**Hand-over: welding arm for small fabrication shops**

I visited three small shops that buy from our catalogue. They weld short runs of frames and brackets and can't find welders for the repeat work. They want a six-axis collaborative arc welding arm, complete with an air-cooled MAG torch, that a welder can work beside without a fence. Plan on 400 a year.

What they need:
- Payload 4 kg at the tool flange, torch and teaching controls included. Reach 954 mm from the base axis to the wrist centre.
- Wrist moments of 13 N m about the forearm's roll and the wrist's bend, and 4.4 N m about the tool axis.
- 1 m/s at the wrist with the arm stretched out. The wire must return to within 0.1 mm.
- At least 300° of swing at the base, and one full turn of the tool without stopping, for pipe.
- The welder leads the torch by hand and stores points there. The arm must feel a person's push.
- A bumped torch gives way, signals, has 20 mm more to give sideways, and comes back to its place.
- Every axis holds when the power fails. A light shows the arm's state in three colours.
- Two people carry it: 45 kg at most, torch included.
- Sparks, dust and splashes: IP65 for the arm itself. No robot cable may hang outside it.

What it must fit:
- Pedestals with a 300 mm square top and four M8 bolts on a 190 mm square. Connections may overhang at the back.
- Our controller: 200 V, 800 W of motors in all, one size 16 B rectangular connector.
- Tool flange to ISO 9409-1-40-4-M6.
- The shops' welding cable: M13 x 1 union nut tightened to 20 N m, bringing 300 A, gas and 1.2 mm wire. M6 contact tips.

We are robot builders with a general machine shop. Dies for large parts are out of the question at this volume, and each arm is put together by one fitter at a bench.

# The design

The reach fixes the links first. I put the shoulder axis J2 130 mm ahead of the base axis and 247 mm up. The upper arm is 410 mm, and the wrist centre lies 90 mm above and 404 mm ahead of the elbow axis J3. That gives 130 + 410 + √(404² + 90²) = 954 mm. The flange is 140 mm further on.

The worst steady load is the arm stretched out level. The 4 kg includes torch and teaching controls, which I put at about 2.2 kg, but I load the flange with a full 4 kg on top of them. My estimate, still to be measured, is then 167 N m at J2, 71 at J3 and 14 at J4 and J5.

**An arm beside the turret, with cables down the axes**

The upper arm could sit in a fork or at one side. A fork that lets the 184 mm wide forearm fold through it would be more than 200 mm across and need a second bearing at each joint. I set the arm at one side, with its seams 143 mm from the centre plane. The price is tilt: about 22 kg hangs some 0.15 m off the J2 bearing, so 22 × 9.81 × 0.15 = 32 N m. Crossed roller bearings inside the reducers carry it. At J1 the bearing allows 580 N m, against an estimated 200 in use and 510 in a hard stop. Over the diagonal of the bolt square, 269 mm, that stop pulls 510 / 0.269 = 1.9 kN on one floor bolt, little for M8, whose proof load in class 8.8 is 21 kN.

Cables must stay inside, so J1 to J4 are hollow. For J1 to J3 I weigh a motor beside the joint with a belt against a frameless motor on the reducer's own axis. At J2 a 20-tooth pulley of 9.5 mm radius would put 1.5 / 0.0095 = 158 N in the belt at rated torque and about three times that at peak. That asks for a wide belt and room beside the neck. The frameless motor wins: rotor, brake and encoder sit on one shaft with a 26 mm bore, behind a 160 to 1 strain wave unit.

At J2, 1.5 N m × 160 × 0.7 gives 168 N m, and the reducer is rated at 178. J1 and J3 share a 0.65 N m motor, which gives 72 N m; their reducers are rated at 137 and 87. J4 to J6 use 50 W servo motors of 0.16 N m with belts and 80 to 1 units. J4 and J5 have a 2 to 1 belt and give 16 N m, J6 gives 7.8. The motors add up to 400 + 2 × 125 + 3 × 50 = 800 W.

The J5 and J6 motors can't go in the wrist. With its shaft a motor is 111 mm long, and the wrist barrel is 90 mm wide. They lie crosswise in the forearm. J5 is driven in one cheek of the fork. J6 is driven through the other cheek and a mitre pair ahead of its reducer, which divides the pair's backlash by 80. Swinging J5 therefore also turns J6, and the controller has to correct that.

The loom runs through 22 mm bores at J1 to J3 and 15 mm at J4. The largest plug, 7 × 10.6 mm, passes them all. Clamps in each link leave 477 mm free at J1, so 170° of turn twists it by 356° a metre; the other joints stay below 360. Only a thin 24 V lead goes past J5: a loose coil takes that swing and a capsule slip ring takes the turns of J6.

**Feeling a hand**

Motor current is the simple way to sense a push, but reducer friction hides it. At J2 the motor makes 240 N m for 168 at the joint. The missing 72 N m is 87 N at the wrist, 0.824 m away. So J1 to J4 each get a strain-gauged disc between reducer and link, with two separate channels. Thin spokes give the signal but also carry the tilt. I estimate up to 910 MPa at their roots in a crash, so the discs are 42CrMo4 at 44 HRC, which yields at about 1,250 MPa, ground after hardening. The spokes' fatigue under working loads has still to be worked out. J5 and J6 have no disc, which keeps the wrist small. Friction hides a push there too, and fingers caught between wrist and forearm load no other disc. Both joints need discs as well; the wrist grows, and the loads at J2 to J5, and the tilt at J1, must be summed again.

Three push buttons sit in a block under the flange, within reach of the hand that leads the torch.

**A torch that gives and comes back**

A magnetic or friction mount would release, but needn't return to one place. I rest the torch on three balls in three hardened vees, pressed home by a spring of about 500 N. The balls lie on a 17.5 mm radius, so it tips at 500 × 8.75 mm = 4.4 N m over two balls and 8.8 over one. It tilts 8°. The contact tip is 262 mm below the pivot, so it moves 37 mm sideways; the switch trips within the first 9.

Current runs from a brass pin through a 35 mm² flexible conductor into a copper inner tube of 50 mm². At 300 A that is 8.6 and 6 A/mm². Phenolic, PPS and silicone parts keep holder, neck jacket and nozzle dead, and a phenolic spacer separates the holder from the arm. A square on the pin lies in a phenolic key, so the union nut's 20 N m doesn't reach the conductor.

**Shells for 400 a year**

With large dies ruled out, the choice is sand casting or welded plate. Welded boxes would give edges where people work and long seams to seal. I cast the links and their covers in A356, aged to T6, with link walls of about 5 mm and up and 4 mm covers, and mill the joints, cover faces and motor seats. Thin walls don't feed heavy bosses, so the foundry needs risers and chills there. Discs, shafts and motor housings are turned; plates are laser-cut. Reducers, motors, brakes, encoders, bearings, belts, seals and connectors are bought.

**Building and servicing it**

The three frameless drives are built on the bench and slid in as units. The order is base, turret, upper arm, elbow with the J4 motor and belt in it, forearm, wrist, then the J5 and J6 motors and belts. The loom is threaded from the base, plug by plug, and clamped with each joint at zero. Covers, button block and torch come last. The tool flange comes off, and the slip ring can be changed, without cutting a wire. A new loom means opening every link from base to forearm; I accept that to have no connectors between joints.

**Against the note**

- Reach: met, 954 mm.
- Payload: not yet shown. Before wrist discs and encoders are added, I estimate 167 N m against 168 at J2 and 71 against 72 at J3. Counting the tooling inside the 4 kg frees about 20 N m at J2. That margin is needed: at an efficiency of 0.65 J2 gives only 156. Then 156 − 147 = 9 N m is left, or 9 / (9.81 × 0.824) = 1.1 kg more at the wrist, and the motors already take all 800 W. The new parts must be weighed against that.
- Wrist moments: met, 16, 16 and 7.8 N m against 13, 13 and 4.4.
- Speed: met. 1 m/s needs 60°/s at J1 and 70 at J2; they do 90 and 95.
- Return to 0.1 mm: to be tested.
- Base swing and tool turn: met at the joints, 340° and 720° against 300 and 360. How the welding cable follows a full turn is to be tested.
- Hand leading and sensing a push: built in at J1 to J4, missing at J5 and J6; the threshold is to be tested. A pull of 4.4 / 0.262 = 17 N at the contact tip can already trip the torch, so the hand has to lead by the button block.
- Torch: met by geometry, 27 mm left after the signal, where 20 are asked. The trip point is to be tested.
- Holding: J1 to J3 met, 1.6 × 160 = 256 N m for a load of at most 167. J4 to J6 have brakes in their motors, to be tested.
- Status light: met, green, amber and red.
- Mass: open. I budget 39.2 kg, and the links add up to about 40.5, which leaves 4.5 for wrist discs, encoders, stops and duct.
- IP65: to be tested. Lip seals close the large seams, and J5 relies on the seals of its reducer and bearing.
- Cables: met as far as the flange, missed beyond it, where the shock switch's lead is clipped outside. It needs a closed duct along bracket and torch, which takes a little of the payload and mustn't conduct, or it would bridge the phenolic spacer. Still to be worked out is its way over the torch cap: the switch stands 22.5 mm from the axis of the union nut, and a spanner must get past.
- Pedestal, supply, flange and welding cable: the sizes are met. The flange has four M6 threads on a 40 mm circle, the power pin is M13 x 1 and the contact tip M6. The foot is 244 mm on a 300 mm top, with holes for M8 on a 190 mm square, and the connector ends 210 mm behind the axis. Its 107 contacts already serve the loom's 104 cores and J1's own leads, so the wrist discs and added encoders must share wires. The union nut's 20 N m puts an estimated 95 MPa on the phenolic key, which is to be tested.
- 300 A: heating to be tested.
- No fence: not shown. Once the missing parts are in, the force and pressure of a blow have to be measured against ISO/TS 15066.
- One fitter: not shown. The bottom plate goes on when the arm already stands on its base, so a way for one person to tip it has to be worked out.

Weak spots remain. J3 can hold its full 72 N m only up to about 69°/s, where its motor reaches 125 W, so the controller has to slow it under full load. The brakes of J4 to J6 sit ahead of the belts, so a broken belt frees the joint and the torch can drop. Each needs its brake moved from the motor to between belt and reducer, and an encoder there that sets it when the belt breaks; room for both has to be found. The axis limits are the controller's alone, with no solid stops to protect the loom. A torn loom can bare 200 V and part the earth lead, so J1 to J4 need stops that bear a full-speed blow. Straight up its stem, the torch gives only 5 mm; from what speed the arm can stop within that must be calculated before release.

**A numb wrist and belts that can let go**

The model that follows has none of this yet: no wrist discs, no brakes behind the belts, no solid stops, no duct. All four hold up its release: a welder stands within its reach, and the shops want no robot cable outside.

design.py (build123d, millimetres) builds the pieces and their assembly, and ends with product, the parts list, where each made piece names the folder of its shop programs. Its other words: bodies: what moves as one, the first standing still; joins: how the copies of a body hold; joints: a tree, each at 0 in the pose drawn; after: joints that move first; holds_by: the pair that keeps a setting, or hand, or load; stops: copies that meet at the end of a range; couples: gears, screws, belts and cables; followers: pushed along until they touch; springs: their two ends; cables: drawn only; order: each copy with the way it comes from, and how far; show: about six seconds of the product at work; stands: false if it is held, hung or bolted down; mounted: what a wall, door or bench holds; flexes: a piece that bends as the hinge; bends: pressed aside as the other moves; yearly: how many are made in a year; spec: the ratings, loads, sizes and flows of such a product; turn: leaves its place by turning; drives: what moves each axis; tools: tool points with their payload. Part 1 of 5:

FILE: design.py
"""Six-axis collaborative arc welding arm, 4 kg, 954 mm reach, with its teaching block and MAG torch."""

import math
from collections import defaultdict, namedtuple
from functools import cache

from build123d import *


# ---------------------------------------------------------------- axes
# Each link is drawn as it lies with the upper arm upright and the forearm level: x forward, y to the robot's left, z up.
J2_AHEAD, J2_HIGH, UPPER_ARM, J4_ABOVE, FOREARM, WRIST = 130, 247, 410, 90, 404, 140
SWING, LEAN, RISE = 70, 35, 27
J1_SEAM, SIDE_SEAM, J4_SEAM, SEAM_GAP = 112, 143, 120, 1
NECK_IN, NECK_OUT = SIDE_SEAM - SEAM_GAP / 2, SIDE_SEAM + SEAM_GAP / 2
ELBOW_END, FOREARM_ROOT = J4_SEAM - SEAM_GAP / 2, J4_SEAM + SEAM_GAP / 2

BASE_AT = Rot(0, 0, -90)
TURRET_AT = BASE_AT * Rot(0, 0, SWING)
UPPER_AT = TURRET_AT * Pos(J2_AHEAD, 0, J2_HIGH) * Rot(0, -LEAN, 0)
ELBOW_AT = UPPER_AT * Pos(0, 0, UPPER_ARM) * Rot(0, LEAN - RISE, 0)
FORE_AT = ELBOW_AT * Pos(0, 0, J4_ABOVE)
WRIST_AT = FORE_AT * Pos(FOREARM, 0, 0) * Rot(0, RISE, 0)
TOOL_AT = WRIST_AT * Pos(0, 0, -WRIST)

X, Y, Z = Vector(1, 0, 0), Vector(0, 1, 0), Vector(0, 0, 1)
FLIP = Rot(180, 0, 0)
UP = (Align.CENTER, Align.CENTER, Align.MIN)

# ---------------------------------------------------------------- fits, threads and holes
SLIP, WIDE_SLIP, TIGHT, BOND = 0.03, 0.1, 0.02, 0.05  # play of a pilot and of a large one, interference of a press fit, play of a glued seat
LEAD_IN, EDGE = 0.5, 0.3  # chamfers of seats and of turned edges
END_PLAY = 0.6  # at the cheek bearing and the slip ring's rotor: the reducers alone place wrist and flange along their axes
DOWEL, DOWEL_PLAY = {3: (8, 5), 4: (10, 6), 5: (12, 7)}, 0.02  # ISO 2338: length and the part of it that is pressed in; play in the other piece
DOWEL_SLOT = 0.6  # how much longer than wide the slot is by which a dowel clocks a flange that its pilot centres
MARK_W, MARK_L, MARK_DEEP = 3, 4, 1.5  # zero notches: at an axis's zero a gauge blade drops into the pair across its seam
PITCH = {2.5: 0.45, 3: 0.5, 4: 0.7, 5: 0.8, 6: 1}
CLEAR = {2.5: 2.9, 3: 3.4, 4: 4.5, 5: 5.5, 6: 6.6, 8: 9}
SINK = {3: 6, 4: 8, 5: 9, 6: 11}
CAP_HEAD = {2.5: (4.5, 2), 3: (5.5, 2.5), 4: (7, 3), 5: (8.5, 4), 6: (10, 5)}  # ISO 4762: head, key
BUTTON_HEAD = {3: (5.7, 1.65, 2), 4: (7.6, 2.2, 2.5)}  # ISO 7380: head, height, key

# A set of holes: the face that they start from (z out of the metal), their places on it, and how they are made:
# "drill" (through), "tap" and "ream" (blind), "tap through", "ream through" or "sink" (flat-bottomed); fine: a thread's pitch.
Holes = namedtuple("Holes", "face spots d depth kind fine", defaults=("drill", None))
# A stepped round seat: its face, and (diameter, depth) from the mouth inward.
Seat = namedtuple("Seat", "face steps")


def facing(origin, out, x=None):
    """A place whose z points out of a face."""
    return Plane(origin, x_dir=x or (Y if abs(Vector(out).X) > 0.9 else X), z_dir=out).location


def slanted(turn, tilt, distance):
    """A cover's joint face, from the bearing and the rise of its normal and its distance from the link's origin."""
    t, e = math.radians(turn), math.radians(tilt)
    out = Vector(math.cos(e) * math.cos(t), math.cos(e) * math.sin(t), math.sin(e))
    return facing(out * distance, out, Z.cross(out))


def circle_of(pcd, count, start=0):
    return [(pcd / 2 * math.cos(a), pcd / 2 * math.sin(a)) for a in (math.radians(start + 360 * k / count) for k in range(count))]


def grid_of(xs, ys):
    return [(x, y) for x in xs for y in ys]


def top(z):
    return Pos(0, 0, z)


def under(z):
    return Pos(0, 0, z) * FLIP


# ---------------------------------------------------------------- skins
# One row steers one section: inner point, outer point, half width, egg, lean and fullness (2 is an ellipse).
TURRET_ROWS = ((0, -105, J1_SEAM, 0, 105, J1_SEAM, 105, 0, 0, 2),
               (5, -104, 132, 2, 107, 143, 109, 0, -1, 2),
               (22, -99, 167, 25, 99, 216, 113, 4, -5, 2),
               (65, -102, 181, 60, 65, 281, 115, 4, -14, 2),
               (107, -103, 182, 95, -16, 310, 102, -2, -10, 2),
               (128, -120, 183, 121, -93, 318, 66, 2, -2, 2),
               (J2_AHEAD, -NECK_IN, J2_HIGH - 64, J2_AHEAD, -NECK_IN, J2_HIGH + 64, 64, 0, 0, 2))
ARM_HALF = ((0, -NECK_OUT, 64, 0, -NECK_OUT, -64, 64, 0, 0, 2),
            (0, -169, 61, 0, -184, -68, 60, 0, -12, 2.1),
            (0, -195, 59, 0, -241, -46, 59, 0, -17, 2.2),
            (0, -214, 80, 0, -275, 32, 50, 0, -16, 2.3),
            (0, -224, 133, 0, -285, 125, 48, 0, -14, 2.2),
            (0, -225, UPPER_ARM / 2, 0, -290, UPPER_ARM / 2, 47, 0, -13, 2.2))
ARM_ROWS = ARM_HALF + tuple((*r[:2], UPPER_ARM - r[2], *r[3:5], UPPER_ARM - r[5], *r[6:]) for r in ARM_HALF[-2::-1])
ELBOW_ROWS = ((63.5, -NECK_IN, 0, -63.5, -NECK_IN, 0, 63.5, 0, 0, 2),
              (65, -124, 1, -67, -97, 11, 77, 9, 5, 2),
              (62, -97, 5, -83, -19, -2, 95, 21, -2, 2),
              (68, -81, 22, -69, 59, -7, 101, 28, -22, 2),
              (80, -61, 47, 23, 82, 26, 115, 1, -11, 2),
              (92, -57, 75, 79, 70, 62, 106, -17, -1, 2.1),
              (ELBOW_END, -63, J4_ABOVE, ELBOW_END, 63, J4_ABOVE, 63, 0, 0, 2))
NOSE_R, FORK_WIDE = 52, 184
FOREARM_ROWS = ((FOREARM_ROOT, 63, 63, 2), (156, 65, 60, 2.4), (191, 69, 57, 3.3), (227, 80, 56, 4.3), (262, 90, 56, 5),
                (298, FORK_WIDE / 2, 56, 5), (333, FORK_WIDE / 2, 55, 5), (369, FORK_WIDE / 2, 53, 5), (FOREARM, 91, NOSE_R, 5))  # x, half width, half height, fullness
WALL, COVER_WALL = 5, 4
GASKET, RUBBER_SHEET, FOAM_SHEET = 0.8, 1, 1.2  # a gasket as it is squeezed; as cut, in rubber under stiff covers and in foam under thin plates
RIB, BASE_RIBS, TURRET_RIBS, ARM_RIB_AT, ARM_RIB_HIGH = 4, range(-120, 121, 60), (-135, -90, -45), 160, 6

# ---------------------------------------------------------------- covers
COVER_SCREW, COVER_SEAT, COVER_BOSS, BOSS_DEPTH, COVER_THREAD = 4, 3, 13, 15, 9
TURRET_LID, ELBOW_LID, ARM_LID = slanted(117, 54, 162), slanted(134, 5, -7), slanted(-90, -30, 193)
ARM_ENDS = (Pos(), Pos(0, 0, UPPER_ARM) * Rot(0, 180, 0))
TURRET_SCREWS = [(-57, 303), (-124, 256), (-133, 168), (-104, 84), (-46, 10), (30, 3), (74, 74), (40, 155), (-3, 223)]
ELBOW_SCREWS = [(-13, 130), (-102, 73), (-86, 2), (54, 96), (95, 32), (57, -53), (-35, -59)]
ARM_SCREWS = [(-31, 176), (31, 176), (-25, 59), (25, 59)]
COVER_LAND = 0.6  # the rim of the flat arm cover ends upright, not in a feather edge
CHEEK_IN, CHEEK_OUT, SIDE_COVER_FROM = 46.5, 62, 195
SIDE_LID = facing((0, CHEEK_OUT, 0), Y)
SIDES = (Pos(), Rot(180, 0, 0))
SIDE_SCREWS = [*grid_of((252, 353), (-46, 46)), (FOREARM + 45, 0)]
LAMP_AT = Pos(-59, 145) * Rot(0, 0, 95)  # on the turret cover
LAMP_BOSS, LAMP_WINDOW, LAMP_PROUD, LAMP_PAD = (92, 32), (64, 12), 3, 54
LAMP_BOARD, LAMP_POSTS, LAMP_PLUG, LENS_T = (92, 20), [(-41, 0), (41, 0)], (30, 0), 2.8
GATE_FLAT = 0.6  # one end of the lens is set back for the stub of its gate, and the glue fills the gap
TOP_PLATE, TOP_PLATE_X, TOP_SEAT, TOP_WINDOW = (66, 88, 2), 226, 50, (42, 62)
TOP_SCREWS = grid_of((-27, 27), (-38, 38))
TOP_LEDGE, TOP_PAD = 1, 18  # the seat's wall slopes at 45 degrees above a low ledge; the pad under it is so much longer than the plate

# ---------------------------------------------------------------- base
FOOT, FOOT_T, FOOT_CLIP, FOOT_PITCH = 244, 15, 32, 190
FOOT_BAY, FOOT_RELIEF = (108, 3), (88, 3)  # set back between the corner pads; cleared underneath
FOOT_CORNER, FOOT_ROUND = 6, 2.5  # the corner pads are rounded in plan and along their top
DRUM_LOW, DRUM_TOP, DRUM_H, DRUM_BLEND, DRUM_WALL = 220, 210, 109, 8, 6
DECK, SEAL_STEP, PEDESTAL, J1_SEAT = 110.5, 200, 150, 122
BASE_TAB, TAB_AT, TURRET_TAB = (18, 32), 112, (16, 14, 8)  # the two tabs that carry the zero notches of J1
BOX_END, BOX_LOW, BOX_HIGH, BOX_TOP, BOX_WINDOW = 176, 152, 144, 106, (116, 60)
BOX_FACE = facing((-BOX_END, 0, (FOOT_T + BOX_TOP) / 2), -X, -Y)
BOX_SCREWS = grid_of((-64, 0, 64), (-38, 38))
BOTTOM_PLATE, BOTTOM_T, BOTTOM_SEAT, BOTTOM_HOLE = 188, 2, 6, 160
BOTTOM_PCD = 175
BOTTOM_SCREWS = circle_of(BOTTOM_PCD, 6, 30)
PANEL_T, SOCKET_AT, SOCKET_CUT, SOCKET_SCREWS = 4, (0, -9), (86, 35), grid_of((-51.5, 51.5), (-16, 16))  # size 16 B bulkhead housing
BATTERY_AT, BATTERY_SCREWS = (0, 21), [(-33, 0), (33, 0)]

# ---------------------------------------------------------------- reducers, motors and sensors
Unit = namedtuple("Unit", "od ft pcd n m body depth outz proud bore outd opcd on om recess ind ipcd inn reach ratio")
DRIVE_BORE, DRIVE_IN, DRIVE_PCD, DRIVE_SCREWS, DRIVE_REACH = 29, 44, 37, 6, 6  # the input that J1, J2 and J3 share
DRIVE_INPUT = (DRIVE_IN, DRIVE_PCD, DRIVE_SCREWS, DRIVE_REACH)
UNIT_BASE = Unit(147, 11, 132, 12, 5, 115, 32.5, 25, 1, DRIVE_BORE, 97, 57, 12, 6, 44, *DRIVE_INPUT, 160)  # J1: size 32; its bearing allows 580 N m of tilt, and the arm gives 200, or 510 in a hard stop
UNIT_32 = Unit(112, 36, 100, 12, 5, 90, 11, 51, 1, DRIVE_BORE, 78, 57, 12, 6, 44, *DRIVE_INPUT, 160)  # J2: cup type; the thick flange is the circular spline, 110 x 20, with the crossed roller bearing on it
UNIT_25 = Unit(115, 9, 102, 12, 4, 90, 27.5, 21, 1, DRIVE_BORE, 76, 57, 12, 4, 44, *DRIVE_INPUT, 160)  # J3
UNIT_17 = Unit(84, 7, 74, 8, 3, 64, 28.5, 20, 1, 19, 54, 43, 8, 3, 30, 32, 25.5, 4, 7, 80)  # J4
UNIT_FLAT = Unit(74, 6, 66, 8, 3, 58, 3, 15.5, 3, 19, 50, 38, 8, 3, 28, 32, 25.5, 4, 3.5, 80)  # J5
UNIT_14 = Unit(74, 7, 64, 8, 3, 54, 26, 19, 1, 14, 45, 34, 8, 3, 24, 27, 20.5, 4, 6.5, 80)  # J6
UNIT_GAP, UNIT_RECESS = 0.4, 3

# A direct drive is measured backward from the rear face of its reducer.
Motor = namedtuple("Motor", "od stack case")
MOTOR_70, MOTOR_68, STATOR_BORE = Motor(70, 22, 75), Motor(68, 10, 73), 52
STACK_AT, WINDING, CASE_D, CASE_FLANGE, CASE_END, CASE_SCREWS = 13, 4.5, 89, 6, 15, circle_of(82, 4, 45)
ROTOR_SEAT, ROTOR_FLANGE, ROTOR_NECK, TAIL, TAIL_BORE, TAIL_FLAT = 45, 48, 33, 30, 26, 14.4
BRAKE_D, BRAKE_T, BRAKE_SCREWS = 62, 13, circle_of(54, 3, 60)
ENCODER_D, ENCODER_T, ENCODER_SCREWS = 48, 8, circle_of(42.5, 2, 90)
TAIL_BEARING, CROSS_BEARING, PINION_BEARING, CHEEK_BEARING = (TAIL, 42, 7), (10, 22, 6), (10, 30, 9), (40, 52, 7)
WAVE_WASHER = (35, 41.6, 0.5, 2)  # bore, outside, sheet, height as fitted

# Thin spokes bend between hub and rim: 0.5 to 0.7 mV/V at the rated torque. They carry the joint's tilt too: in a crash, with peak torque and tilt together,
# their roots reach 910 MPa (570 at J1). So the discs are hardened and tempered to 44 HRC, where they yield at about 1250, and are ground afterward.
Sensor = namedtuple("Sensor", "unit od thick hub spokes spoke pcd bolts m pin tube")
IN_THREES, EVEN = tuple(quarter + 45 + k for quarter in range(0, 360, 90) for k in (-22, 0, 22)), tuple(22.5 + 45 * k for k in range(8))
SENSOR_BASE = Sensor(UNIT_BASE, 108, 17, 67, 8, 2.2, 92, EVEN, 6, (101, 12), 24)
SENSOR_32 = Sensor(UNIT_32, 104, 12, 67, 4, 5, 90, IN_THREES, 5, (90, 34), 24)
SENSOR_25 = SENSOR_32._replace(unit=UNIT_25, spoke=3.2)
SENSOR_17 = Sensor(UNIT_17, 86, 12, 50, 4, 1.8, 72, EVEN, 4, (72, 45), 17)
SPOKE_L, SPOKE_WINDOW, SPOKE_R, SPOKE_RELIEF = 12, 7, 2.2, 0.5
SENSOR_RELIEF, SLOT_W, SENSOR_PILOT, SENSOR_SPIGOT, SENSOR_HRC = 2, 4.5, 3, 2.5, 44
GAUGE, GAUGE_PLUG, BOARD_PLUG = (7, 3, 0.2), (18.5, 45), (18.5, 135)  # the plugs of one channel: radius, angle; the other's lie opposite
COLLAR_D, COLLAR_H, BOARD_SCREWS = 36, 6.5, circle_of(30, 2)
BOARD_D, BOARD_HOLE, BOARD_T = 49, 23, 1.6
TUBE_WALL, THIN_TUBE, THIN_WALL = 1, 5, 0.5
SEAL_OD, SEAL_ID, SEAL_SEAT = 120, 112, 3
ARM_WEB, FOREARM_WEB, GUIDE_POST, GUIDE_RING = 163, 140, 36, 19
CLAMP_W, CLAMP_WALL, CLAMP_FOOT, CLAMP_REACH, SPACER_D = 9, 1.5, 1.6, 6, 7  # rubber-lined clamps of the loom; reach: from the screw to the bundle
# Each motor's leads end in three sockets, and no plug fits another's. They lie side by side in a comb, latches outward.
Connector = namedtuple("Connector", "name ways pitch wide high at rating")
CONNECTORS = (Connector("Motor", 4, 3, 7, 8.4, 5, "250 V 8.5 A"), Connector("Brake", 2, 3, 4, 8.4, 14, "250 V 8.5 A"), Connector("Encoder", 6, 2, 7, 6.4, 23, "50 V 2 A"))
LOOM_SOCKET, LOOM_PLUG, LATCH = (-7, 10), (4, 18), (3, 0.9, 1.3)  # the ends of both halves, from the comb's middle; the latch: width, thickness, and the gap under it
COMB, COMB_LUGS, COMB_SCREWS, COMB_PLAY, STRIP_T = (56.6, 10.5, 10), (74, 4), [(0, -32), (0, 32)], 0.1, 2
LUG, LUG_SLEEVE = (8, 4.3, 0.75), (4.3, 7, 17)  # M4 ring terminal of an earth lead: ring, hole, thickness; sleeve, its start and its end

J2_SEAT, J3_SEAT = (ARM_WEB - s.thick - s.unit.outz for s in (SENSOR_32, SENSOR_25))
J4_SEAT = FOREARM_WEB - SENSOR_17.thick - UNIT_17.outz
TURRET_WEB = J1_SEAT + UNIT_BASE.outz + SENSOR_BASE.thick

# ---------------------------------------------------------------- belt drives
SERVO, SERVO_PILOT, SERVO_SHAFT, SERVO_FLAT, SERVO_SCREWS = 40, 30, 8, 3.5, circle_of(46, 2, 45)  # 40 mm servo flange
SERVO_FLANGE, SERVO_BRAKE, SERVO_ENCODER, SERVO_SHAFT_L = 6, 74, 92, 19
PLATE, PLATE_SCREWS, PLATE_SLOT = (46, 76, 4), grid_of((-12, 12), (-32, 32)), 5
BELT_PITCH, BELT_W, BELT_BACK, BELT_LAND, BELT_PLANE = 3, 6, 0.8, 0.38, 8.5  # HTD 3M
GROOVE_W, GROOVE_DEPTH, SMALL_PULLEY, LARGE_PULLEY, PULLEY_T = 2, 1.28, 20, 40, 9
J4_BELT, J5_BELT, J6_BELT = (87, SMALL_PULLEY, LARGE_PULLEY), (126, SMALL_PULLEY, LARGE_PULLEY), (85, SMALL_PULLEY, SMALL_PULLEY)  # teeth
SIDE_WINDOW, SIDE_WINDOW_X, SIDE_WALL = (114, 50), 272, 8
THROAT_WALL = 7.5
# A guard keeps the tool lead's coil off the J5 belt and its pulley. It stands on two spacers between the belt's runs
GUARD_D, GUARD_TONGUE, GUARD_T, GUARD_HOLE = 74, (76, 44), 1.5, 12
GUARD_POSTS, GUARD_HIGH, GUARD_STUD = grid_of((-69, -55), (0,)), 15, 6


def pitch_radius(teeth):
    return teeth * BELT_PITCH / (2 * math.pi)


def centres(belt):
    """The distance between the two pulleys of a belt."""
    r1, r2 = pitch_radius(belt[1]), pitch_radius(belt[2])
    free = belt[0] * BELT_PITCH - math.pi * (r1 + r2)
    return (free + math.sqrt(free**2 - 8 * (r2 - r1) ** 2)) / 4


J4_MOTOR_FACE = J4_SEAT - UNIT_17.depth - UNIT_17.reach - 5 - BELT_PLANE
J4_MOTOR = facing((J4_MOTOR_FACE, 0, J4_ABOVE - centres(J4_BELT)), X, Z)
J5_MOTOR = facing((FOREARM - centres(J5_BELT), CHEEK_OUT, 0), Y)
J6_MOTOR = facing((FOREARM - centres(J6_BELT), -CHEEK_OUT, 0), -Y)

# ---------------------------------------------------------------- wrist
BARREL_D, BARREL_HALF, NOSE_END, RING_END, FLANGE_D = 84, 45, 99, 131, 50
THROAT, FORK_BLEND, J5_BACK = 47, 5, 30  # the nose swings J5_BACK behind plumb
THROAT_HOLE, THROAT_FACE = 50, 337  # a capped hole in the fork lets a straight driver reach the J4 screws
J5_SEAT, J5_PILOT, J5_WALL = 59, 1.5, 7
CARTRIDGE_PILOT, CARTRIDGE_FLANGE, CARTRIDGE_SCREWS = 46, 62, circle_of(54, 4, 45)
CAP_PILOT, CAP_FLANGE, CAP_T, CAP_SCREWS, CHEEK_BEARING_AT = 64, 78, 4, circle_of(71, 4, 45), 54
MITRE_TEETH, MITRE_MODULE, MITRE_BACK, MITRE_BORE, MITRE_FLAT, MITRE_SCREW = 25, 1, 28, 10, 4.5, 22
WRIST_PLATE_T, WRIST_PLATE_Y, WRIST_PLATE_ARC = 1.5, (-23, 44), (-14, 150)
WRIST_PLATE_SCREWS = grid_of((-6, 142), (-11, 32))  # angle above the front, y
WRIST_FOAM, WRIST_GASKET, PLATE_NOTCH = 3, 2, (4, 5)  # the gasket as cut, and as it is squeezed on its milled seat; the notch that bares the zero mark of J5
TOOL_PCD, TOOL_RECESS, TOOL_DOWEL = 40, 25, 6  # ISO 9409-1-40-4-M6
J6_SEAL = (FLANGE_D, 58, 4)
SLIP_RING_D, SLIP_RING_Z, SLIP_RING_STUB = 12.5, (-7.5, 12), 5  # a capsule slip ring at the wrist's centre takes the tool lead through J6
SLIP_RING_EAR, DRIVE_SLOT = (7, 10), (1.5, 3)  # one screw holds the capsule; a lug on its rotor lies in a slot of the J6 tube
NANO_D, NANO_L, NANO_NOSE = 3.1, 7.5, (2.3, 3)  # each half of a six-pole nano circular connector, which passes the tubes of J5 and J6
CLIP_LEAD, CLIP_T, CLIP_REACH, CLIP_HIGH = 3, 1.6, 6.5, 2.5  # clips of the tool lead: bore, foot, and where the lead lies from the screw
TOOL_SOCKET_D, TOOL_SOCKET_IN, TOOL_SOCKET_OUT, TOOL_PLUG, FINE = 8, 5, (2, 8), (10, 22), 1  # M8 x 1 gland and round connector: thread in the wall; collar and end; the plug

# ---------------------------------------------------------------- tooling, measured down from the flange face
BLOCK, BLOCK_R, BLOCK_TURN, BLOCK_TOP, BLOCK_LOW, BLOCK_ROOF, LID_T = (68, 60), 7, 20, 8, -59, 8, 6
BLOCK_POCKET, LID_SCREWS, LID_DOWELS, BOLT_SEAT = (52, 50), grid_of((-30, 30), (-12, 12)), grid_of((-30, 30), (0,)), 4.5
BUTTONS, BUTTON_D, LID_CHAMFER = [(17, -19), (17, -44), (-15, -39)], 18, 3
ADAPTER_D, ADAPTER_LOW, LUG_END, LUG_W, LUG_TOP, ADAPTER_SCREWS = 44, -95, 46, 38, -80, circle_of(32, 4, 45)
BRACKET_W, TONGUE_TOP, TONGUE_T, BRACKET_TOP, BRACKET_X, BRACKET_T, BRACKET_LOW = 20, -88, 10, -83, 90, 10, -172
TONGUE_BOLTS, UPRIGHT_BOLTS = (0, 35), (-118, -156)
BRACKET_CORNER, BRACKET_EDGE = 3, 0.7  # chamfers; its whole outline is milled in one set-up, so that its two seats are flat and square
ADAPTER_DOWELS, TONGUE_DOWELS, UPRIGHT_DOWELS, PAD_DOWELS = grid_of((0,), (-16, 16)), grid_of((-11, 14), (0,)), grid_of((0,), (-129, -145)), grid_of((-13, 13), (-131,))  # two in every joint of the mount
INSERT_D, INSERT_L = 9, 10  # steel threads in the spacer
TORCH_X, HOLDER_D, HOLDER_TOP, HOLDER_LOW, HOLDER_PAD, PAD_W, PAD_TOP, PAD_LOW = 144, 48, -107, -172, 31, 42, -112, -152
PAD_SCREWS, PAD_WAIST, WAIST_L, WAIST_DEEP = grid_of((-15.5, 15.5), (-119, -143)), 35, 13, 15
SPACER_FLANGE, SPACER_RIB, SPACER_LUG = 6, (34, 14), 3
HOLDER_RIB, COVER_X, COVER_TOP, COVER_SCREWS, COVER_FOOT = (29, 28), 20.5, -116, grid_of((-10.5, 10.5), (-121, -147)), 3.5
FLUTE_R, FLUTE_DEEP, FLUTE_AT = 6.5, 1.5, 70  # a flute down each side, between two screws of the cap
# The shock sensor: three balls lie in three vees, and a spring presses them home through a floating piston, so the torch has one place only
HOLDER_BORE, HOLDER_SKIRT, ROCKER_ROOM, ROOM_TOP, LOBE_D = 34, 52, 38, -155, 13.6
SEAT_BORE, SEAT_T, VEE_DEEP, VEE_ROOT, BALL_D, BALLS = 30, 7, 3.4, 1, 8, circle_of(35, 3)
SEAT_SCREWS, SEAT_DOWELS = [circle_of(45, 1, lobe + k)[0] for lobe in (0, 120, 240) for k in (-36, 36)], [circle_of(45, 1, k)[0] for k in (-60, 60)]
PIVOT = HOLDER_LOW - VEE_DEEP + BALL_D / math.sqrt(2)  # the level of the balls, and the centre of the rocker's crown
CROWN_R, ROCKER_HUB, ROCKER_ARM, ROCKER_BLEND, ROCKER_Z, SHANK = 20, 31, 11, 3.5, (-0.5, 7), 22
SHOCK_LIFT, SHOCK_TILT, SHOCK_TWIST = 5, 8, 3  # the full tilt lifts the piston by 1.2 over two balls, and by 2.4 over one
PISTON_HOLE, PISTON_TOP, SPRING_SEAT = 21, -124, -150.5
# A pin in the piston pushes the plunger of a switch, which is screwed into the cap until it opens, eased by 0.3 and locked by its nut.
# It so trips at 1 to 2 degrees, 9 at most at the wire; the tip then has 27 more to give sideways, and 4.7 along the stem
SWITCH_X, SWITCH_D, SWITCH_PITCH, SWITCH_L, PLUNGER_D, PLUNGER_STROKE = 22.5, 8, 0.75, 34, 4, 6
FLAG_AT, FLAG, FLAG_SLOT, SWITCH_WAY, WINDOW_DEEP = -138, (3, 10), 4, 9, 6
CAP_PLATE_T, CAP_HOLE, TORCH_CAP_SCREWS = 3, 20, [circle_of(41, 1, side + k)[0] for side in (-90, 90) for k in (-40, 0, 40)]
# A square on the power pin lies in an insulating key, whose ear lies in the holder: the union nut's 20 N m put 95 MPa on the square and 45 on the ear
PIN_SQUARE, PIN_KEY_T, KEY_EAR_W, KEY_EAR_END, KEY_PLAY = 13.5, 6, 10, 22, 0.1
PIN_D, PIN_H, PIN_THREAD, PIN_THREAD_H = 12, 28, 13, 15  # the welding cable's union nut screws onto M13 x 1
WIRE_WAY, BRAID_D, BRAID_CUP = 6, 12, 5  # the liner of the welding cable, 4 across, runs down the wire way; the torch's threads have 1 mm pitch
BOOT_TOP, BOOT_LOW, BOOT_TAB, STEM_D, STEM_LOW, STEM_SLIT = -154, -216, ((-27, -158), (-41, -176), 2.5, 20), 34, -251, -238  # the tab: root, tip, thickness, width
NECK_D, NECK_SHANK, NECK_TOP, NECK_BEND_AT, NECK_R, NECK_ANGLE, NECK_RUN = 15, 20, -216, -272, 100, 45, 34
JACKET_WALL, CONDUCTOR_D, CONDUCTOR_TOP = 1, 10, -196
PLUG_LEAD, PLUG_ANGLE, PLUG_ROUND = 2, 15, 0.5  # the conductor's lead-in for the socket's O-ring, to ISO 3601-2
RING_D, RING_T, RING_AT, SLEEVE_D, SLEEVE_L, NOZZLE_D, NOZZLE_L, NOZZLE_RING = 21, 7, -254, 19.5, 21, 18, 62, 19
TORCH = Pos(TORCH_X, 0, 0)
NECK_END = TORCH * Pos(-NECK_R, 0, NECK_BEND_AT) * Rot(0, NECK_ANGLE, 0) * Pos(NECK_R, 0, -NECK_RUN) * FLIP  # z along the wire
TIP_BODY_L, TIP_L = 71, 21


# ================================================================ shapes that many pieces share
def blend(rows, count):
    """count rows on the cubic B-spline that the given rows steer; it begins and ends on the outer ones."""
    rows = [[2 * a - b for a, b in zip(*rows[:2])], *rows, [2 * b - a for a, b in zip(*rows[-2:])]]
    for i in range(count):
        s = i * (len(rows) - 3) / (count - 1)
        k = min(int(s), len(rows) - 4)
        t = s - k
        shares = ((1 - t) ** 3, 3 * t**3 - 6 * t * t + 4, 1 + 3 * t + 3 * t * t - 3 * t**3, t**3)
        yield [sum(w * v for w, v in zip(shares, column)) / 6 for column in zip(*rows[k:k + 4])]


def girth(row, across, points=32):
    """Points round one section of a link."""
    inner, outer, (half, egg, lean, full) = Vector(row[:3]), Vector(row[3:6]), row[6:]
    chord = (outer - inner) / 2
    outward = (chord - across * chord.dot(across)).normalized()
    for k in range(points):
        c, s = math.cos(2 * math.pi * k / points), math.sin(2 * math.pi * k / points)
        c, s = (v / (abs(c) ** full + abs(s) ** full) ** (1 / full) for v in (c, s))
        yield inner + chord * (1 + c) + across * (half * s + egg * s * s) + outward * (lean * s * s)


def lofted(rings):
    """A smooth solid through rings of points, in four quarters."""
    wires = []
    for ring in rings:
        n, twice = len(ring) // 4, ring * 2
        ways = [((twice[k + 1] - twice[k - 1]) * 8 - (twice[k + 2] - twice[k - 2])) / 12 for k in range(0, 4 * n + 1, n)]
        wires.append(Wire([Edge.make_spline(twice[q * n:q * n + n + 1], ways[q:q + 2], parameters=list(range(n + 1)), scale=False) for q in range(4)]))
    return Solid.make_loft(wires)


@cache
def skin(rows, across, wall=0.0):
    """A link's body; with wall, the room that lies so far inside it."""
    rings = [list(girth(row, Vector(across))) for row in blend(rows, 3 * len(rows) - 2)]
    inset = []
    for i, ring in enumerate(rings):
        before, after = rings[max(i - 1, 0)], rings[min(i + 1, len(rings) - 1)]
        flat = (ring[0] - ring[16]).cross(ring[8] - ring[24]).normalized()
        inset.append([])
        for k, p in enumerate(ring):
            along = ring[(k + 1) % len(ring)] - ring[k - 1]
            inward, normal = flat.cross(along).normalized(), along.cross(after[k] - before[k]).normalized()
            inset[-1].append(p + inward * (wall / max(abs(inward.dot(normal)), 0.6)))
    return lofted(inset)


@cache
def forearm_skin(wall=0.0):
    """The forearm with both side covers: a round root that widens and ends in a barrel about J5."""
    rings = [list(girth((x, wall - w, 0, x, w - wall, 0, h - wall, 0, 0, n), Z)) for x, w, h, n in blend(FOREARM_ROWS, 20)]
    half, radius, n = FOREARM_ROWS[-1][1] - wall, NOSE_R - wall, FOREARM_ROWS[-1][3]
    for angle in map(math.radians, (15, 29, 42, 54, 64, 73, 80)):
        x, wide, high = radius * math.sin(angle), half * (1 - math.sin(angle) ** n) ** (1 / n), radius * math.cos(angle)
        rings.append([])
        for c, s in circle_of(2, 32):
            reach = 1.0
            for _ in range(24):
                size = (abs(reach * wide * c) / half) ** n + (math.hypot(x, reach * high * s) / radius) ** n
                reach *= ((1 - math.sin(angle) ** n) / (size - math.sin(angle) ** n)) ** (1 / n)
            rings[-1].append(Vector(FOREARM + x, reach * wide * c, reach * high * s))
    return lofted(rings)


def turret_skin(wall=0.0):
    return skin(TURRET_ROWS, (1, 0, 0), wall)


def arm_skin(wall=0.0):
    return skin(ARM_ROWS, (1, 0, 0), wall)


def elbow_skin(wall=0.0):
    return skin(ELBOW_ROWS, (0, 0, 1), wall)


def section(points):
    """A half section for a revolve about z, from (diameter, z) corners."""
    return Face(Wire.make_polygon([(d / 2, 0, z) for d, z in points]))


def broken(points, size=EDGE):
    """The same corners with a chamfer on each square outside one; a corner may name its own size as a third number."""
    points = [p for p, q in zip(points, points[1:] + points[:1]) if p[:2] != q[:2]]
    corners = [Vector(p[0] / 2, p[1]) for p in points]
    sense = sum(a.cross(b).Z for a, b in zip(corners, corners[1:] + corners[:1]))
    out = []
    for k, p in enumerate(corners):
        a, b, cut = corners[k - 1] - p, corners[(k + 1) % len(corners)] - p, (*points[k], size)[2]
        if cut and p.X > 0 and abs(a.dot(b)) < 1e-6 and b.cross(a).Z * sense > 0 and min(a.length, b.length) > 2.4 * cut:
            out += [(2 * q.X, q.Y) for q in (p + a.normalized() * cut, p + b.normalized() * cut)]
        else:
            out.append(points[k][:2])
    return out


def rod(face, d, start, end):
    """A round bar along the z of a place."""
    return face * Solid.make_cylinder(d / 2, abs(end - start), Plane.XY.offset(min(start, end)))


def slab(face, start, end, size=900):
    return face * Solid.make_box(size, size, abs(end - start), Plane((-size / 2, -size / 2, min(start, end))))


def drilled(h):
    """Diameter and depth that the drill leaves."""
    if h.kind.startswith("tap"):
        pitch = h.fine or PITCH[h.d]
        return h.d - pitch, h.depth + 3.5 * pitch * (h.kind == "tap")
    return (h.d - 0.2, h.depth + 1.5) if h.kind == "ream" else (h.d, h.depth)


def holes(*sets):
    """The room that sets of holes take; threads are plain, at their major diameter."""
    cutters = []
    for h in sets:
        d, depth = drilled(h)
        foot = [(d, -h.depth), (d, -depth), (0, -depth - 0.18 * d)] if h.kind in ("tap", "ream") else [(0, -h.depth)]
        one = Solid.revolve(section([(0, 0), (h.d, 0), (h.d, -h.depth), *foot]), 360, Axis.Z)
        cutters += [h.face * Pos(x, y) * one for x, y in h.spots]
    return cutters


def seat(s):
    """The room of a stepped seat, with a lead-in at each step."""
    corners, z = [(0, 1), (s.steps[0][0] + 2 * LEAD_IN, 1)], 0
    for d, depth in s.steps:
        corners += [(d + 2 * LEAD_IN, z), (d, z - LEAD_IN), (d, -depth)]
        z = -depth
    return s.face * Solid.revolve(section(corners + [(0, z)]), 360, Axis.Z)


def machine(seats=(), sets=()):
    """Cuts seats and holes into the part that is being built."""
    for s in seats:
        add(seat(s), mode=Mode.SUBTRACT)
    for h in sets:
        add(holes(h), mode=Mode.SUBTRACT)


def turned(profile, *sets):
    with BuildPart() as piece:
        revolve(section(profile), Axis.Z)
        machine(sets=sets)
    return piece.part


def ring(inner, outer, low, high, edge=EDGE):
    return broken([(inner, low), (outer, low), (outer, high), (inner, high)], edge)


def ribs(corners, turns):
    """Like ribs that stand round z, from the (radius, z) corners of one."""
    rib = Solid.extrude(Face(Wire.make_polygon([(r, -RIB / 2, z) for r, z in corners])), Y * RIB)
    return [Rot(0, 0, turn) * rib for turn in turns]


def lid_taps(face, spots):
    return Holes(face, spots, COVER_SCREW, COVER_THREAD + 0.5, "tap")


def lid_bosses(face, spots):
    return [rod(face * Pos(x, y), COVER_BOSS, -BOSS_DEPTH, 12) for x, y in spots]


def flange_taps(unit, face, depth=9, kind="tap"):
    return Holes(face, circle_of(unit.pcd, unit.n), unit.m, depth, kind)


def pressed(face, spots, d):
    """The holes in which dowels are fast."""
    return Holes(face, spots, d, DOWEL[d][1], "ream")


def located(face, spots, d, through=0):
    """The holes that go over them."""
    return Holes(face, spots, d + DOWEL_PLAY, through or DOWEL[d][0] - DOWEL[d][1] + 1, "ream through" if through else "ream")


def mirrored(spots):
    """The same places, seen from the face that lies against them."""
    return [(x, -y) for x, y in spots]


def unit_dowel(unit):
    return 3 if unit.m == 3 else 4


def flange_spot(unit):
    """Between two bolts stands a dowel, so that a flange fits one way only."""
    return circle_of(unit.pcd, 1, 180 / unit.n)


def output_spot(unit):
    return circle_of(unit.opcd, 1, 180 / unit.on)


def flange_pin(unit, face):
    return pressed(face, flange_spot(unit), unit_dowel(unit))


def rim_screws(sensor):
    return [circle_of(sensor.pcd, 1, angle)[0] for angle in sensor.bolts]


def rim_spot(sensor):
    return circle_of(sensor.pin[0], 1, sensor.pin[1])


def sensor_seat(sensor, face, depth, web):
    """The pocket of a link that takes a torque sensor, and the threads and the dowel's hole in the web that the sensor is bolted to."""
    bore, floor = sensor.hub + 2 * SLOT_W + 1, face * top(-depth)
    return [(sensor.od + 4, depth - SENSOR_PILOT), (sensor.od, depth), (bore, depth + web)], Holes(floor, rim_screws(sensor), sensor.m, web, "tap through"), located(floor, mirrored(rim_spot(sensor)), 3)


def mark(face, rim, turn=0):
    """The place of a zero notch: its floor in a face's rim, with x pointing outward."""
    return face * Rot(0, 0, turn) * Pos(rim / 2 - MARK_DEEP, 0, -MARK_L)


def notch(place, long=12, high=MARK_L + 2):
    with BuildPart() as cut:
        with BuildSketch():
            with Locations((long / 2, 0)):
                SlotOverall(long, MARK_W)
        extrude(amount=high)
    return place * cut.part


def earth_tap(face, depth=9, kind="tap"):
    """The thread of a link's earth screw; its lug points along the face's x"""
    return Holes(face, [(0, 0)], 4, depth, kind)


# ================================================================ base
J1_FACE = top(J1_SEAT) * Rot(0, 0, 210)
BASE_SEATS = [Seat(top(J1_SEAT), [(UNIT_BASE.body, 24)]), Seat(under(0), [(BOTTOM_PLATE + 2, BOTTOM_SEAT), (BOTTOM_HOLE, FOOT_T + 4)])]
BASE_PIN, BASE_MARK = flange_pin(UNIT_BASE, J1_FACE), Rot(0, 0, 180) * Pos(DRUM_TOP / 2 + 2, 0, DRUM_H - 2)
BASE_HOLES = [flange_taps(UNIT_BASE, J1_FACE, 10),
              Holes(under(BOTTOM_SEAT), BOTTOM_SCREWS, 4, 7, "tap"),
              Holes(under(0), grid_of(*[(-FOOT_PITCH / 2, FOOT_PITCH / 2)] * 2), CLEAR[8], FOOT_T),  # M8 floor bolts
              Holes(under(0), grid_of((-75, 75), (-109, 109)), 6, FOOT_T),
              Holes(BOX_FACE, BOX_SCREWS, 4, 9, "tap")]
BASE_FLOOR, PEDESTAL_LOW = FOOT_T + 3, J1_SEAT - 22
BASE_CLAMP = Holes(facing((-66, -14, PEDESTAL_LOW), -Z, Y), [(0, 0)], 4, 9.5, "tap")
BASE_EARTH = earth_tap(Rot(0, 0, 165) * Pos(65, 0) * under(PEDESTAL_LOW))


def foot_outline():
    """The plate between the corner pads."""
    with BuildSketch() as outline:
        Rectangle(FOOT - 2 * FOOT_BAY[1], FOOT - 2 * FOOT_BAY[1])
        chamfer(outline.vertices(), FOOT_CLIP + FOOT_BAY[1])
    return outline.sketch.face()


def corner_pad():
    h, c, end = FOOT / 2, FOOT / 2 - FOOT_CLIP, FOOT_BAY[0] / 2
    with BuildPart() as pad:
        with BuildSketch(Plane.XY.offset(FOOT_T - FOOT_ROUND)) as outline:
            Polygon((h, end), (h, c), (c, h), (end, h), (end, end), align=None)
            fillet(outline.vertices(), FOOT_CORNER)
        extrude(amount=FOOT_ROUND - FOOT_T, taper=1.5)
        extrude(outline.sketch, amount=FOOT_ROUND)
        fillet(pad.edges().group_by(Axis.Z)[-1], FOOT_ROUND - 0.1)
    return pad.part


def box_section(x, wall=0.0):
    with BuildSketch(Plane.YZ.offset(x)) as outline:
        Polygon((wall - BOX_LOW / 2, FOOT_T + wall), (BOX_LOW / 2 - wall, FOOT_T + wall), (BOX_HIGH / 2 - wall, BOX_TOP - wall), (wall - BOX_HIGH / 2, BOX_TOP - wall), align=None)
        fillet(outline.vertices() if wall else outline.vertices().group_by(Axis.Y)[-1], 6)
    return outline.sketch


@cache
def base_outside():
    with BuildPart() as base:
        with BuildSketch(Plane.XZ):  # drum, seal step and the pedestal of the J1 drive
            with BuildLine():
                RadiusArc((DRUM_LOW / 2 + DRUM_BLEND, FOOT_T), (DRUM_LOW / 2, FOOT_T + DRUM_BLEND), DRUM_BLEND + 0.5)
                Polyline((DRUM_LOW / 2, FOOT_T + DRUM_BLEND), (DRUM_TOP / 2, DRUM_H), (SEAL_STEP / 2, DRUM_H), (SEAL_STEP / 2, DECK), (PEDESTAL / 2 + 3, DECK), (PEDESTAL / 2, DECK + 3),
                         (PEDESTAL / 2 - 0.5, J1_SEAT), (0, J1_SEAT), (0, FOOT_T), (DRUM_LOW / 2 + DRUM_BLEND, FOOT_T))
            make_face()
        revolve(axis=Axis.Z)
        extrude(box_section(-BOX_END), amount=BOX_END - 60, dir=X)
        for high in (FOOT_ROUND, FOOT_ROUND - FOOT_T):
            extrude(top(FOOT_T - FOOT_ROUND) * foot_outline(), amount=high, taper=1.5)
        with PolarLocations(0, 4):
            add(corner_pad())
        with BuildSketch(Plane.XY.offset(BOX_TOP - 1)):  # tab for the J1 zero mark
            with Locations((-TAB_AT, 0)):
                RectangleRounded(*BASE_TAB, 6)
        extrude(amount=DRUM_H - BOX_TOP + 0.5, taper=10)
    return base.part


def foot_reliefs():
    return [Rot(0, 0, turn) * Pos(FOOT / 2, 0) * rounded(48, FOOT_RELIEF[0], 11) for turn in (0, 90, 180, 270)]


@cache
def base_room():
    inner, roof = DRUM_LOW - 2 * DRUM_WALL, DECK - DRUM_WALL - 1
    with BuildPart() as room:
        revolve(section([(0, BASE_FLOOR), (inner - 8, BASE_FLOOR), (inner, BASE_FLOOR + 4), (DRUM_TOP - 2 * DRUM_WALL, roof - 5), (DRUM_TOP - 2 * DRUM_WALL - 10, roof),
                         (PEDESTAL + 8, roof), (PEDESTAL - 6, PEDESTAL_LOW), (0, PEDESTAL_LOW)]), Axis.Z)
        add(ribs([(DRUM_LOW / 2, FOOT_T), (DRUM_LOW / 2 - 18, FOOT_T), (DRUM_LOW / 2 - 25, 70), (PEDESTAL / 2 - 2, PEDESTAL_LOW + 1), (PEDESTAL / 2 - 2, DECK), (DRUM_LOW / 2, DECK)], BASE_RIBS), mode=Mode.SUBTRACT)
        extrude(box_section(14 - BOX_END, DRUM_WALL), amount=BOX_END - 84, dir=X)
        with BuildSketch(BOX_FACE):
            RectangleRounded(*BOX_WINDOW, 8)
        extrude(amount=16, both=True)
    return room.part


def make_base():
    with BuildPart() as base:
        add(base_outside())
        chamfer(base.faces().sort_by(Axis.X)[0].edges(), LEAD_IN)  # the rim of the connector face
        add(base_room(), mode=Mode.SUBTRACT)
        for relief in foot_reliefs():
            extrude(relief, amount=FOOT_RELIEF[1], mode=Mode.SUBTRACT)
        add(notch(BASE_MARK, BASE_TAB[0]), mode=Mode.SUBTRACT)
        machine(BASE_SEATS, [*BASE_HOLES, BASE_PIN, BASE_CLAMP, BASE_EARTH])
    return base.part


def flat(outline, thickness, *sets):
    with BuildPart() as plate:
        extrude(outline, amount=thickness, dir=Z)
        machine(sets=sets)
    return plate.part


def rounded(w, h, r):
    with BuildSketch() as outline:
        RectangleRounded(w, h, r)
    return outline.sketch.face()


def disc(d):
    return Face(Wire.make_circle(d / 2))


def shifted(spots, by):
    return [(x + by[0], y + by[1]) for x, y in spots]


def make_bottom_plate():
    return flat(disc(BOTTOM_PLATE), BOTTOM_T, Holes(top(BOTTOM_T), BOTTOM_SCREWS, CLEAR[4], BOTTOM_T))


def make_bottom_gasket():
    return flat(disc(BOTTOM_PLATE) - disc(BOTTOM_HOLE), FOAM_SHEET, Holes(top(FOAM_SHEET), BOTTOM_SCREWS, CLEAR[4], FOAM_SHEET))


PANEL = (BOX_HIGH, BOX_TOP - FOOT_T - 1, 6)
PANEL_TAPS = [Holes(top(PANEL_T), shifted(SOCKET_SCREWS, SOCKET_AT), 4, PANEL_T, "tap through"),
              Holes(top(PANEL_T), shifted(BATTERY_SCREWS, BATTERY_AT), 3, PANEL_T, "tap through")]


def make_connector_plate():
    return flat(rounded(*PANEL) - Pos(*SOCKET_AT) * rounded(*SOCKET_CUT, 3), PANEL_T, Holes(top(PANEL_T), BOX_SCREWS, CLEAR[4], PANEL_T), *PANEL_TAPS)


def make_connector_gasket():
    return flat(rounded(*PANEL) - rounded(*BOX_WINDOW, 8), RUBBER_SHEET, Holes(top(RUBBER_SHEET), BOX_SCREWS, CLEAR[4], RUBBER_SHEET))


# ================================================================ turret
J2_FACE = facing((J2_AHEAD, -NECK_IN, J2_HIGH), -Y)
J2_BOLTS, J2_BULKHEAD, TURRET_WEB_T = J2_FACE * top(J2_SEAT - NECK_IN) * Rot(0, 0, 183), 12, 9  # the bolts straddle the neck's tightest place
J1_STEPS, J1_TAPS, J1_PIN = sensor_seat(SENSOR_BASE, under(TURRET_WEB - 8), 8, TURRET_WEB_T)
TURRET_SEATS = [Seat(under(TURRET_WEB - SENSOR_PILOT), [(d, depth - 8 + SENSOR_PILOT) for d, depth in J1_STEPS[1:]]),
                Seat(J2_FACE, [(UNIT_32.od + 1, NECK_IN - J2_SEAT), (UNIT_32.body, NECK_IN - J2_SEAT + J2_BULKHEAD + 1)])]
TURRET_COMB = Pos(72, 0, TURRET_WEB + TURRET_WEB_T)
TURRET_EARTH = earth_tap(TURRET_COMB * Pos(-14, -52) * Rot(0, 0, 180))
J2_PIN = flange_pin(UNIT_32, J2_BOLTS)
TURRET_HOLES = [J1_TAPS, flange_taps(UNIT_32, J2_BOLTS, J2_BULKHEAD, "tap through"), lid_taps(TURRET_LID, TURRET_SCREWS), Holes(TURRET_COMB, COMB_SCREWS, 4, 9.5, "tap"), TURRET_EARTH]
TURRET_MARKS = [mark(under(J1_SEAM), DRUM_TOP + TURRET_TAB[0], 180), mark(J2_FACE, 2 * ARM_HALF[0][2])]
SKIRT = [(0, J1_SEAM - 1), (194, J1_SEAM - 1), (192, J1_SEAM + 3), (153, 135), (144, 141), (121, 148), (112, 156), (112, TURRET_WEB - SENSOR_PILOT), (0, TURRET_WEB - SENSOR_PILOT)]
DECK_TOP = [(0, J1_SEAM - 2), (230, J1_SEAM - 2), (230, J1_SEAM + 7), (196, J1_SEAM + 8), (161, 139), (151, 146), (128, 153), (120, TURRET_WEB + TURRET_WEB_T), (0, TURRET_WEB + TURRET_WEB_T)]
DECK_RISE = [(0, 140), (160, 140), (124, TURRET_WEB + TURRET_WEB_T + 1), (0, TURRET_WEB + TURRET_WEB_T + 1)]  # so much of the deck may rise into the cover

@cache
def turret_outside():
    with BuildPart() as turret:
        add(turret_skin())
        extrude(Pos(-DRUM_TOP / 2, 0, J1_SEAM) * rounded(*TURRET_TAB[:2], 3), amount=TURRET_TAB[2], taper=10)
    return turret.part


@cache
def turret_room():
    with BuildPart() as room:
        add(turret_skin(WALL))
        revolve(section(DECK_TOP), Axis.Z, mode=Mode.SUBTRACT)
        add(ribs([(SENSOR_BASE.od / 2, J1_SEAM), (SENSOR_BASE.od / 2, TURRET_WEB - 4), (DRUM_TOP / 2 + 20, TURRET_WEB - 4), (DRUM_TOP / 2 + 20, J1_SEAM)], TURRET_RIBS), mode=Mode.SUBTRACT)
        add(rod(J2_FACE, 140, 5, J2_SEAT - NECK_IN - J2_BULKHEAD), mode=Mode.SUBTRACT)  # bulkhead of the J2 drive
        add(lid_bosses(TURRET_LID, TURRET_SCREWS) + [rod(TURRET_COMB * Pos(x, y), COVER_BOSS, -45, 0) for x, y in COMB_SCREWS], mode=Mode.SUBTRACT)
        add(rod(TURRET_EARTH.face, COVER_BOSS, -45, 0), mode=Mode.SUBTRACT)
        add(rod(J2_BOLTS, CASE_D + 4, -J2_BULKHEAD, -UNIT_32.depth - CASE_FLANGE - 5))
        add(rod(J2_BOLTS, MOTOR_70.case + 3, -J2_BULKHEAD, -UNIT_32.depth - 56))
    return room.part


def turret_opening(stock=0):
    """What the cover takes the place of."""
    return slab(TURRET_LID, stock, 300) - Solid.revolve(section(DECK_RISE), 360, Axis.Z)


def make_turret():
    with BuildPart() as turret:
        add(turret_outside())
        add(turret_room(), mode=Mode.SUBTRACT)
        revolve(section(SKIRT), Axis.Z, mode=Mode.SUBTRACT)
        add(turret_opening(), mode=Mode.SUBTRACT)
        add([notch(place) for place in TURRET_MARKS], mode=Mode.SUBTRACT)
        machine(TURRET_SEATS, [*TURRET_HOLES, J1_PIN, J2_PIN])
    return turret.part


# ================================================================ covers: each lies on z = 0, its gasket's thickness above the link's joint face
def on_lid(solid, lid):
    return (lid * top(GASKET)).inverse() * solid


def cover_holes(spots, high):
    return [Holes(top(high), spots, SINK[COVER_SCREW], high - COVER_SEAT, "sink"), Holes(top(COVER_SEAT), spots, CLEAR[COVER_SCREW], COVER_SEAT)]


def joint_face(shell):
    return shell.faces().filter_by(Plane.XY).sort_by(Axis.Z)[0]


def notches(outside, rim, spots):
    # A screw's pocket that is close to the rim, or in a steep wall, is opened outward and leaves no knife edge
    lines = [Edge.make_line(*rim.closest_points(Vector(spot))) for spot in spots]
    walls = [max(hit.Z for hit, _ in outside.find_intersection_points(Axis(line @ 1 - line % 1 * 5, Z))) for line in lines]
    return {spot: top(COVER_SEAT if wall < 12 else round(wall) - 4) * line for spot, line, wall in zip(spots, lines, walls) if wall > 9 or line.length < 7.5}


def cover_room(skin_of, lid, spots, boss=COVER_BOSS):
    with BuildPart() as room:
        add(on_lid(skin_of(COVER_WALL), lid))
        with Locations(*[(x, y, -6) for x, y in spots]):
            Cone(boss / 2 - 0.2, boss / 2 + 2.5, 76, align=UP, mode=Mode.SUBTRACT)
    return room.part


def cover(outside, room, spots, high):
    with BuildPart() as shell:
        add(outside)
        add(room, mode=Mode.SUBTRACT)
        add(slab(Pos(), 0, -600, 1400), mode=Mode.SUBTRACT)
        opened = notches(outside, joint_face(shell.part).outer_wire(), spots)
        for spot in spots:
            with BuildPart(mode=Mode.SUBTRACT):
                if line := opened.get(spot):
                    with BuildSketch(Plane(line @ 0.5, x_dir=line % 0, z_dir=Z)):
                        SlotCenterToCenter(line.length, SINK[COVER_SCREW])
                    extrude(amount=high)
                add(rod(Pos(*spot), SINK[COVER_SCREW], COVER_SEAT, high))
        machine(sets=cover_holes(spots, high)[1:])
    return shell.part


def gasket(cover_part):
    """The sheet under a cover has the outline of its joint face."""
    with BuildPart() as sheet:
        extrude(joint_face(cover_part), amount=RUBBER_SHEET, dir=Z)
    return sheet.part


def lamp_slot(size, low, high, taper=0):
    with BuildSketch(LAMP_AT * top(low)) as outline:
        SlotOverall(*size)
    return Solid.extrude_taper(outline.sketch.face(), (0, 0, high - low), taper) if taper else Solid.extrude(outline.sketch.face(), (0, 0, high - low))


LAMP_TAPS = Holes(LAMP_AT * under(LAMP_PAD), LAMP_POSTS, 3, 7, "tap")


@cache
def turret_cover_outside():
    with BuildPart() as dome:
        add(lamp_slot([v + 8 for v in LAMP_BOSS], LAMP_PAD + 8, LAMP_PAD + 32, 22))
        add(on_lid(turret_skin(-LAMP_PROUD), TURRET_LID), mode=Mode.INTERSECT)
        add(on_lid(turret_skin(), TURRET_LID))
    return dome.part


@cache
def turret_cover_room():
    with BuildPart() as room:
        add(cover_room(turret_skin, TURRET_LID, TURRET_SCREWS))
        with Locations(*[LAMP_AT * Pos(x, y, LAMP_PAD) for x, y in LAMP_POSTS]):
            Cone(4, 5.5, 30, align=UP, mode=Mode.SUBTRACT)
    return room.part


@cache
def make_turret_cover():
    with BuildPart() as shell:
        add(cover(turret_cover_outside(), turret_cover_room(), TURRET_SCREWS, 55))
        add(lamp_slot(LAMP_WINDOW, LAMP_PAD, LAMP_PAD + 35), mode=Mode.SUBTRACT)
        machine(sets=[LAMP_TAPS])
    return shell.part


LENS = [v - 0.3 for v in LAMP_WINDOW]
LENS_END = facing((LAMP_AT * Pos(LENS[0] / 2 - GATE_FLAT, 0, LAMP_PAD + 22)).position, Y)


def make_lamp_lens():
    with BuildPart() as lens:
        add(lamp_slot(LENS, LAMP_PAD + 8, LAMP_PAD + 35))
        add(on_lid(turret_skin(-LAMP_PROUD - 0.5), TURRET_LID), mode=Mode.INTERSECT)
        add(on_lid(turret_skin(LENS_T - LAMP_PROUD - 0.5), TURRET_LID), mode=Mode.SUBTRACT)
        add(slab(LENS_END, 0, 5), mode=Mode.SUBTRACT)
    return lens.part


@cache
def make_elbow_cover():
    return cover(on_lid(elbow_skin(), ELBOW_LID), cover_room(elbow_skin, ELBOW_LID, ELBOW_SCREWS), ELBOW_SCREWS, 60)


@cache
def arm_cover_outside():
    with BuildPart() as shell:
        add(on_lid(arm_skin(), ARM_LID))
        add(slab(Pos(), COVER_LAND, -600, 1400), mode=Mode.SUBTRACT)
        extrude(joint_face(shell.part), amount=COVER_LAND, dir=-Z)
    return shell.part


@cache
def make_arm_cover():
    return cover(arm_cover_outside(), cover_room(arm_skin, ARM_LID, ARM_SCREWS), ARM_SCREWS, 30)


def side_cover_outside():
    with BuildPart() as shell:
        add(on_lid(forearm_skin(), SIDE_LID))
        split(bisect_by=Plane((SIDE_COVER_FROM + 0.5, 0, 0), z_dir=(1, 0, -0.05)))
    return shell.part


def side_cover_room():
    with BuildPart() as room:
        add(cover_room(forearm_skin, SIDE_LID, SIDE_SCREWS, 10.5))
        split(bisect_by=Plane((SIDE_COVER_FROM + 6, 0, 0), z_dir=(1, 0, -0.05)))
    return room.part


@cache
def make_forearm_cover():
    return cover(side_cover_outside(), side_cover_room(), SIDE_SCREWS, 32)


def make_turret_gasket():
    return gasket(make_turret_cover())


def make_elbow_gasket():
    return gasket(make_elbow_cover())


def make_arm_gasket():
    return gasket(make_arm_cover())


def make_forearm_gasket():
    return gasket(make_forearm_cover())


# ================================================================ upper arm: both ends are alike
ARM_FACE, ARM_WEB_T = facing((0, -NECK_OUT, 0), Y), 11
ARM_STEPS, ARM_TAPS, ARM_PIN = sensor_seat(SENSOR_25, ARM_FACE, ARM_WEB - NECK_OUT, ARM_WEB_T)
ARM_MARKS = [mark(end * ARM_FACE, 2 * ARM_HALF[0][2]) for end in ARM_ENDS]
ARM_SEATS = [Seat(end * ARM_FACE, [(SEAL_OD, SEAL_SEAT), *ARM_STEPS]) for end in ARM_ENDS]
CLAMP_TAP = Holes(ARM_TAPS.face, [(0, -SENSOR_25.pcd / 2)], 4, ARM_WEB_T, "tap through")
ARM_HOLES = [h._replace(face=end * h.face) for end in ARM_ENDS for h in (ARM_TAPS, CLAMP_TAP, ARM_PIN, lid_taps(ARM_LID, ARM_SCREWS))]
ARM_EARTH = earth_tap(ARM_TAPS.face * Pos(0, SENSOR_25.pcd / 2) * under(-ARM_WEB_T) * Rot(0, 0, 20), ARM_WEB_T, "tap through")
ARM_CLIP = Holes(ARM_ENDS[1] * ARM_TAPS.face, [(SENSOR_25.pcd / 2, 0)], 3, ARM_WEB_T, "tap through")  # for the clip of the lead to the J3 sensor


@cache
def arm_room():
    with BuildPart() as room:
        add(arm_skin(WALL))
        add(slab(ARM_FACE, 5, NECK_OUT - ARM_WEB - ARM_WEB_T, 1200), mode=Mode.SUBTRACT)
        for end in ARM_ENDS:
            add(lid_bosses(end * ARM_LID, ARM_SCREWS), mode=Mode.SUBTRACT)
            add(slab(end * top(ARM_RIB_AT), -RIB / 2, RIB / 2) - arm_skin(WALL + ARM_RIB_HIGH), mode=Mode.SUBTRACT)
    return room.part


def make_upper_arm():
    with BuildPart() as arm:
        add(arm_skin())
        add(arm_room(), mode=Mode.SUBTRACT)
        for end in ARM_ENDS:
            add(slab(end * ARM_LID, 0, 200), mode=Mode.SUBTRACT)
        add([notch(place) for place in ARM_MARKS], mode=Mode.SUBTRACT)
        machine(ARM_SEATS, [*ARM_HOLES, ARM_EARTH, ARM_CLIP])
    return arm.part


# ================================================================ elbow housing
J3_FACE, J4_FACE = facing((0, -NECK_IN, 0), -Y), facing((ELBOW_END, 0, J4_ABOVE), X)
J4_PADS = J4_MOTOR * under(PLATE[2])
ELBOW_COMB = J4_PADS * Pos(45, 0)
ELBOW_EARTH = earth_tap(J4_PADS * Pos(33, 32) * Rot(0, 0, 90))
J3_BOLTS, J4_BOLTS = J3_FACE * top(J3_SEAT - NECK_IN) * Rot(0, 0, 90), J4_FACE * top(J4_SEAT - ELBOW_END)
ELBOW_PINS = [flange_pin(UNIT_25, J3_BOLTS), flange_pin(UNIT_17, J4_BOLTS)]
ELBOW_MARKS = [mark(J3_FACE, 2 * ELBOW_ROWS[0][0], 180), mark(J4_FACE, 2 * FOREARM_ROWS[0][1], 90)]
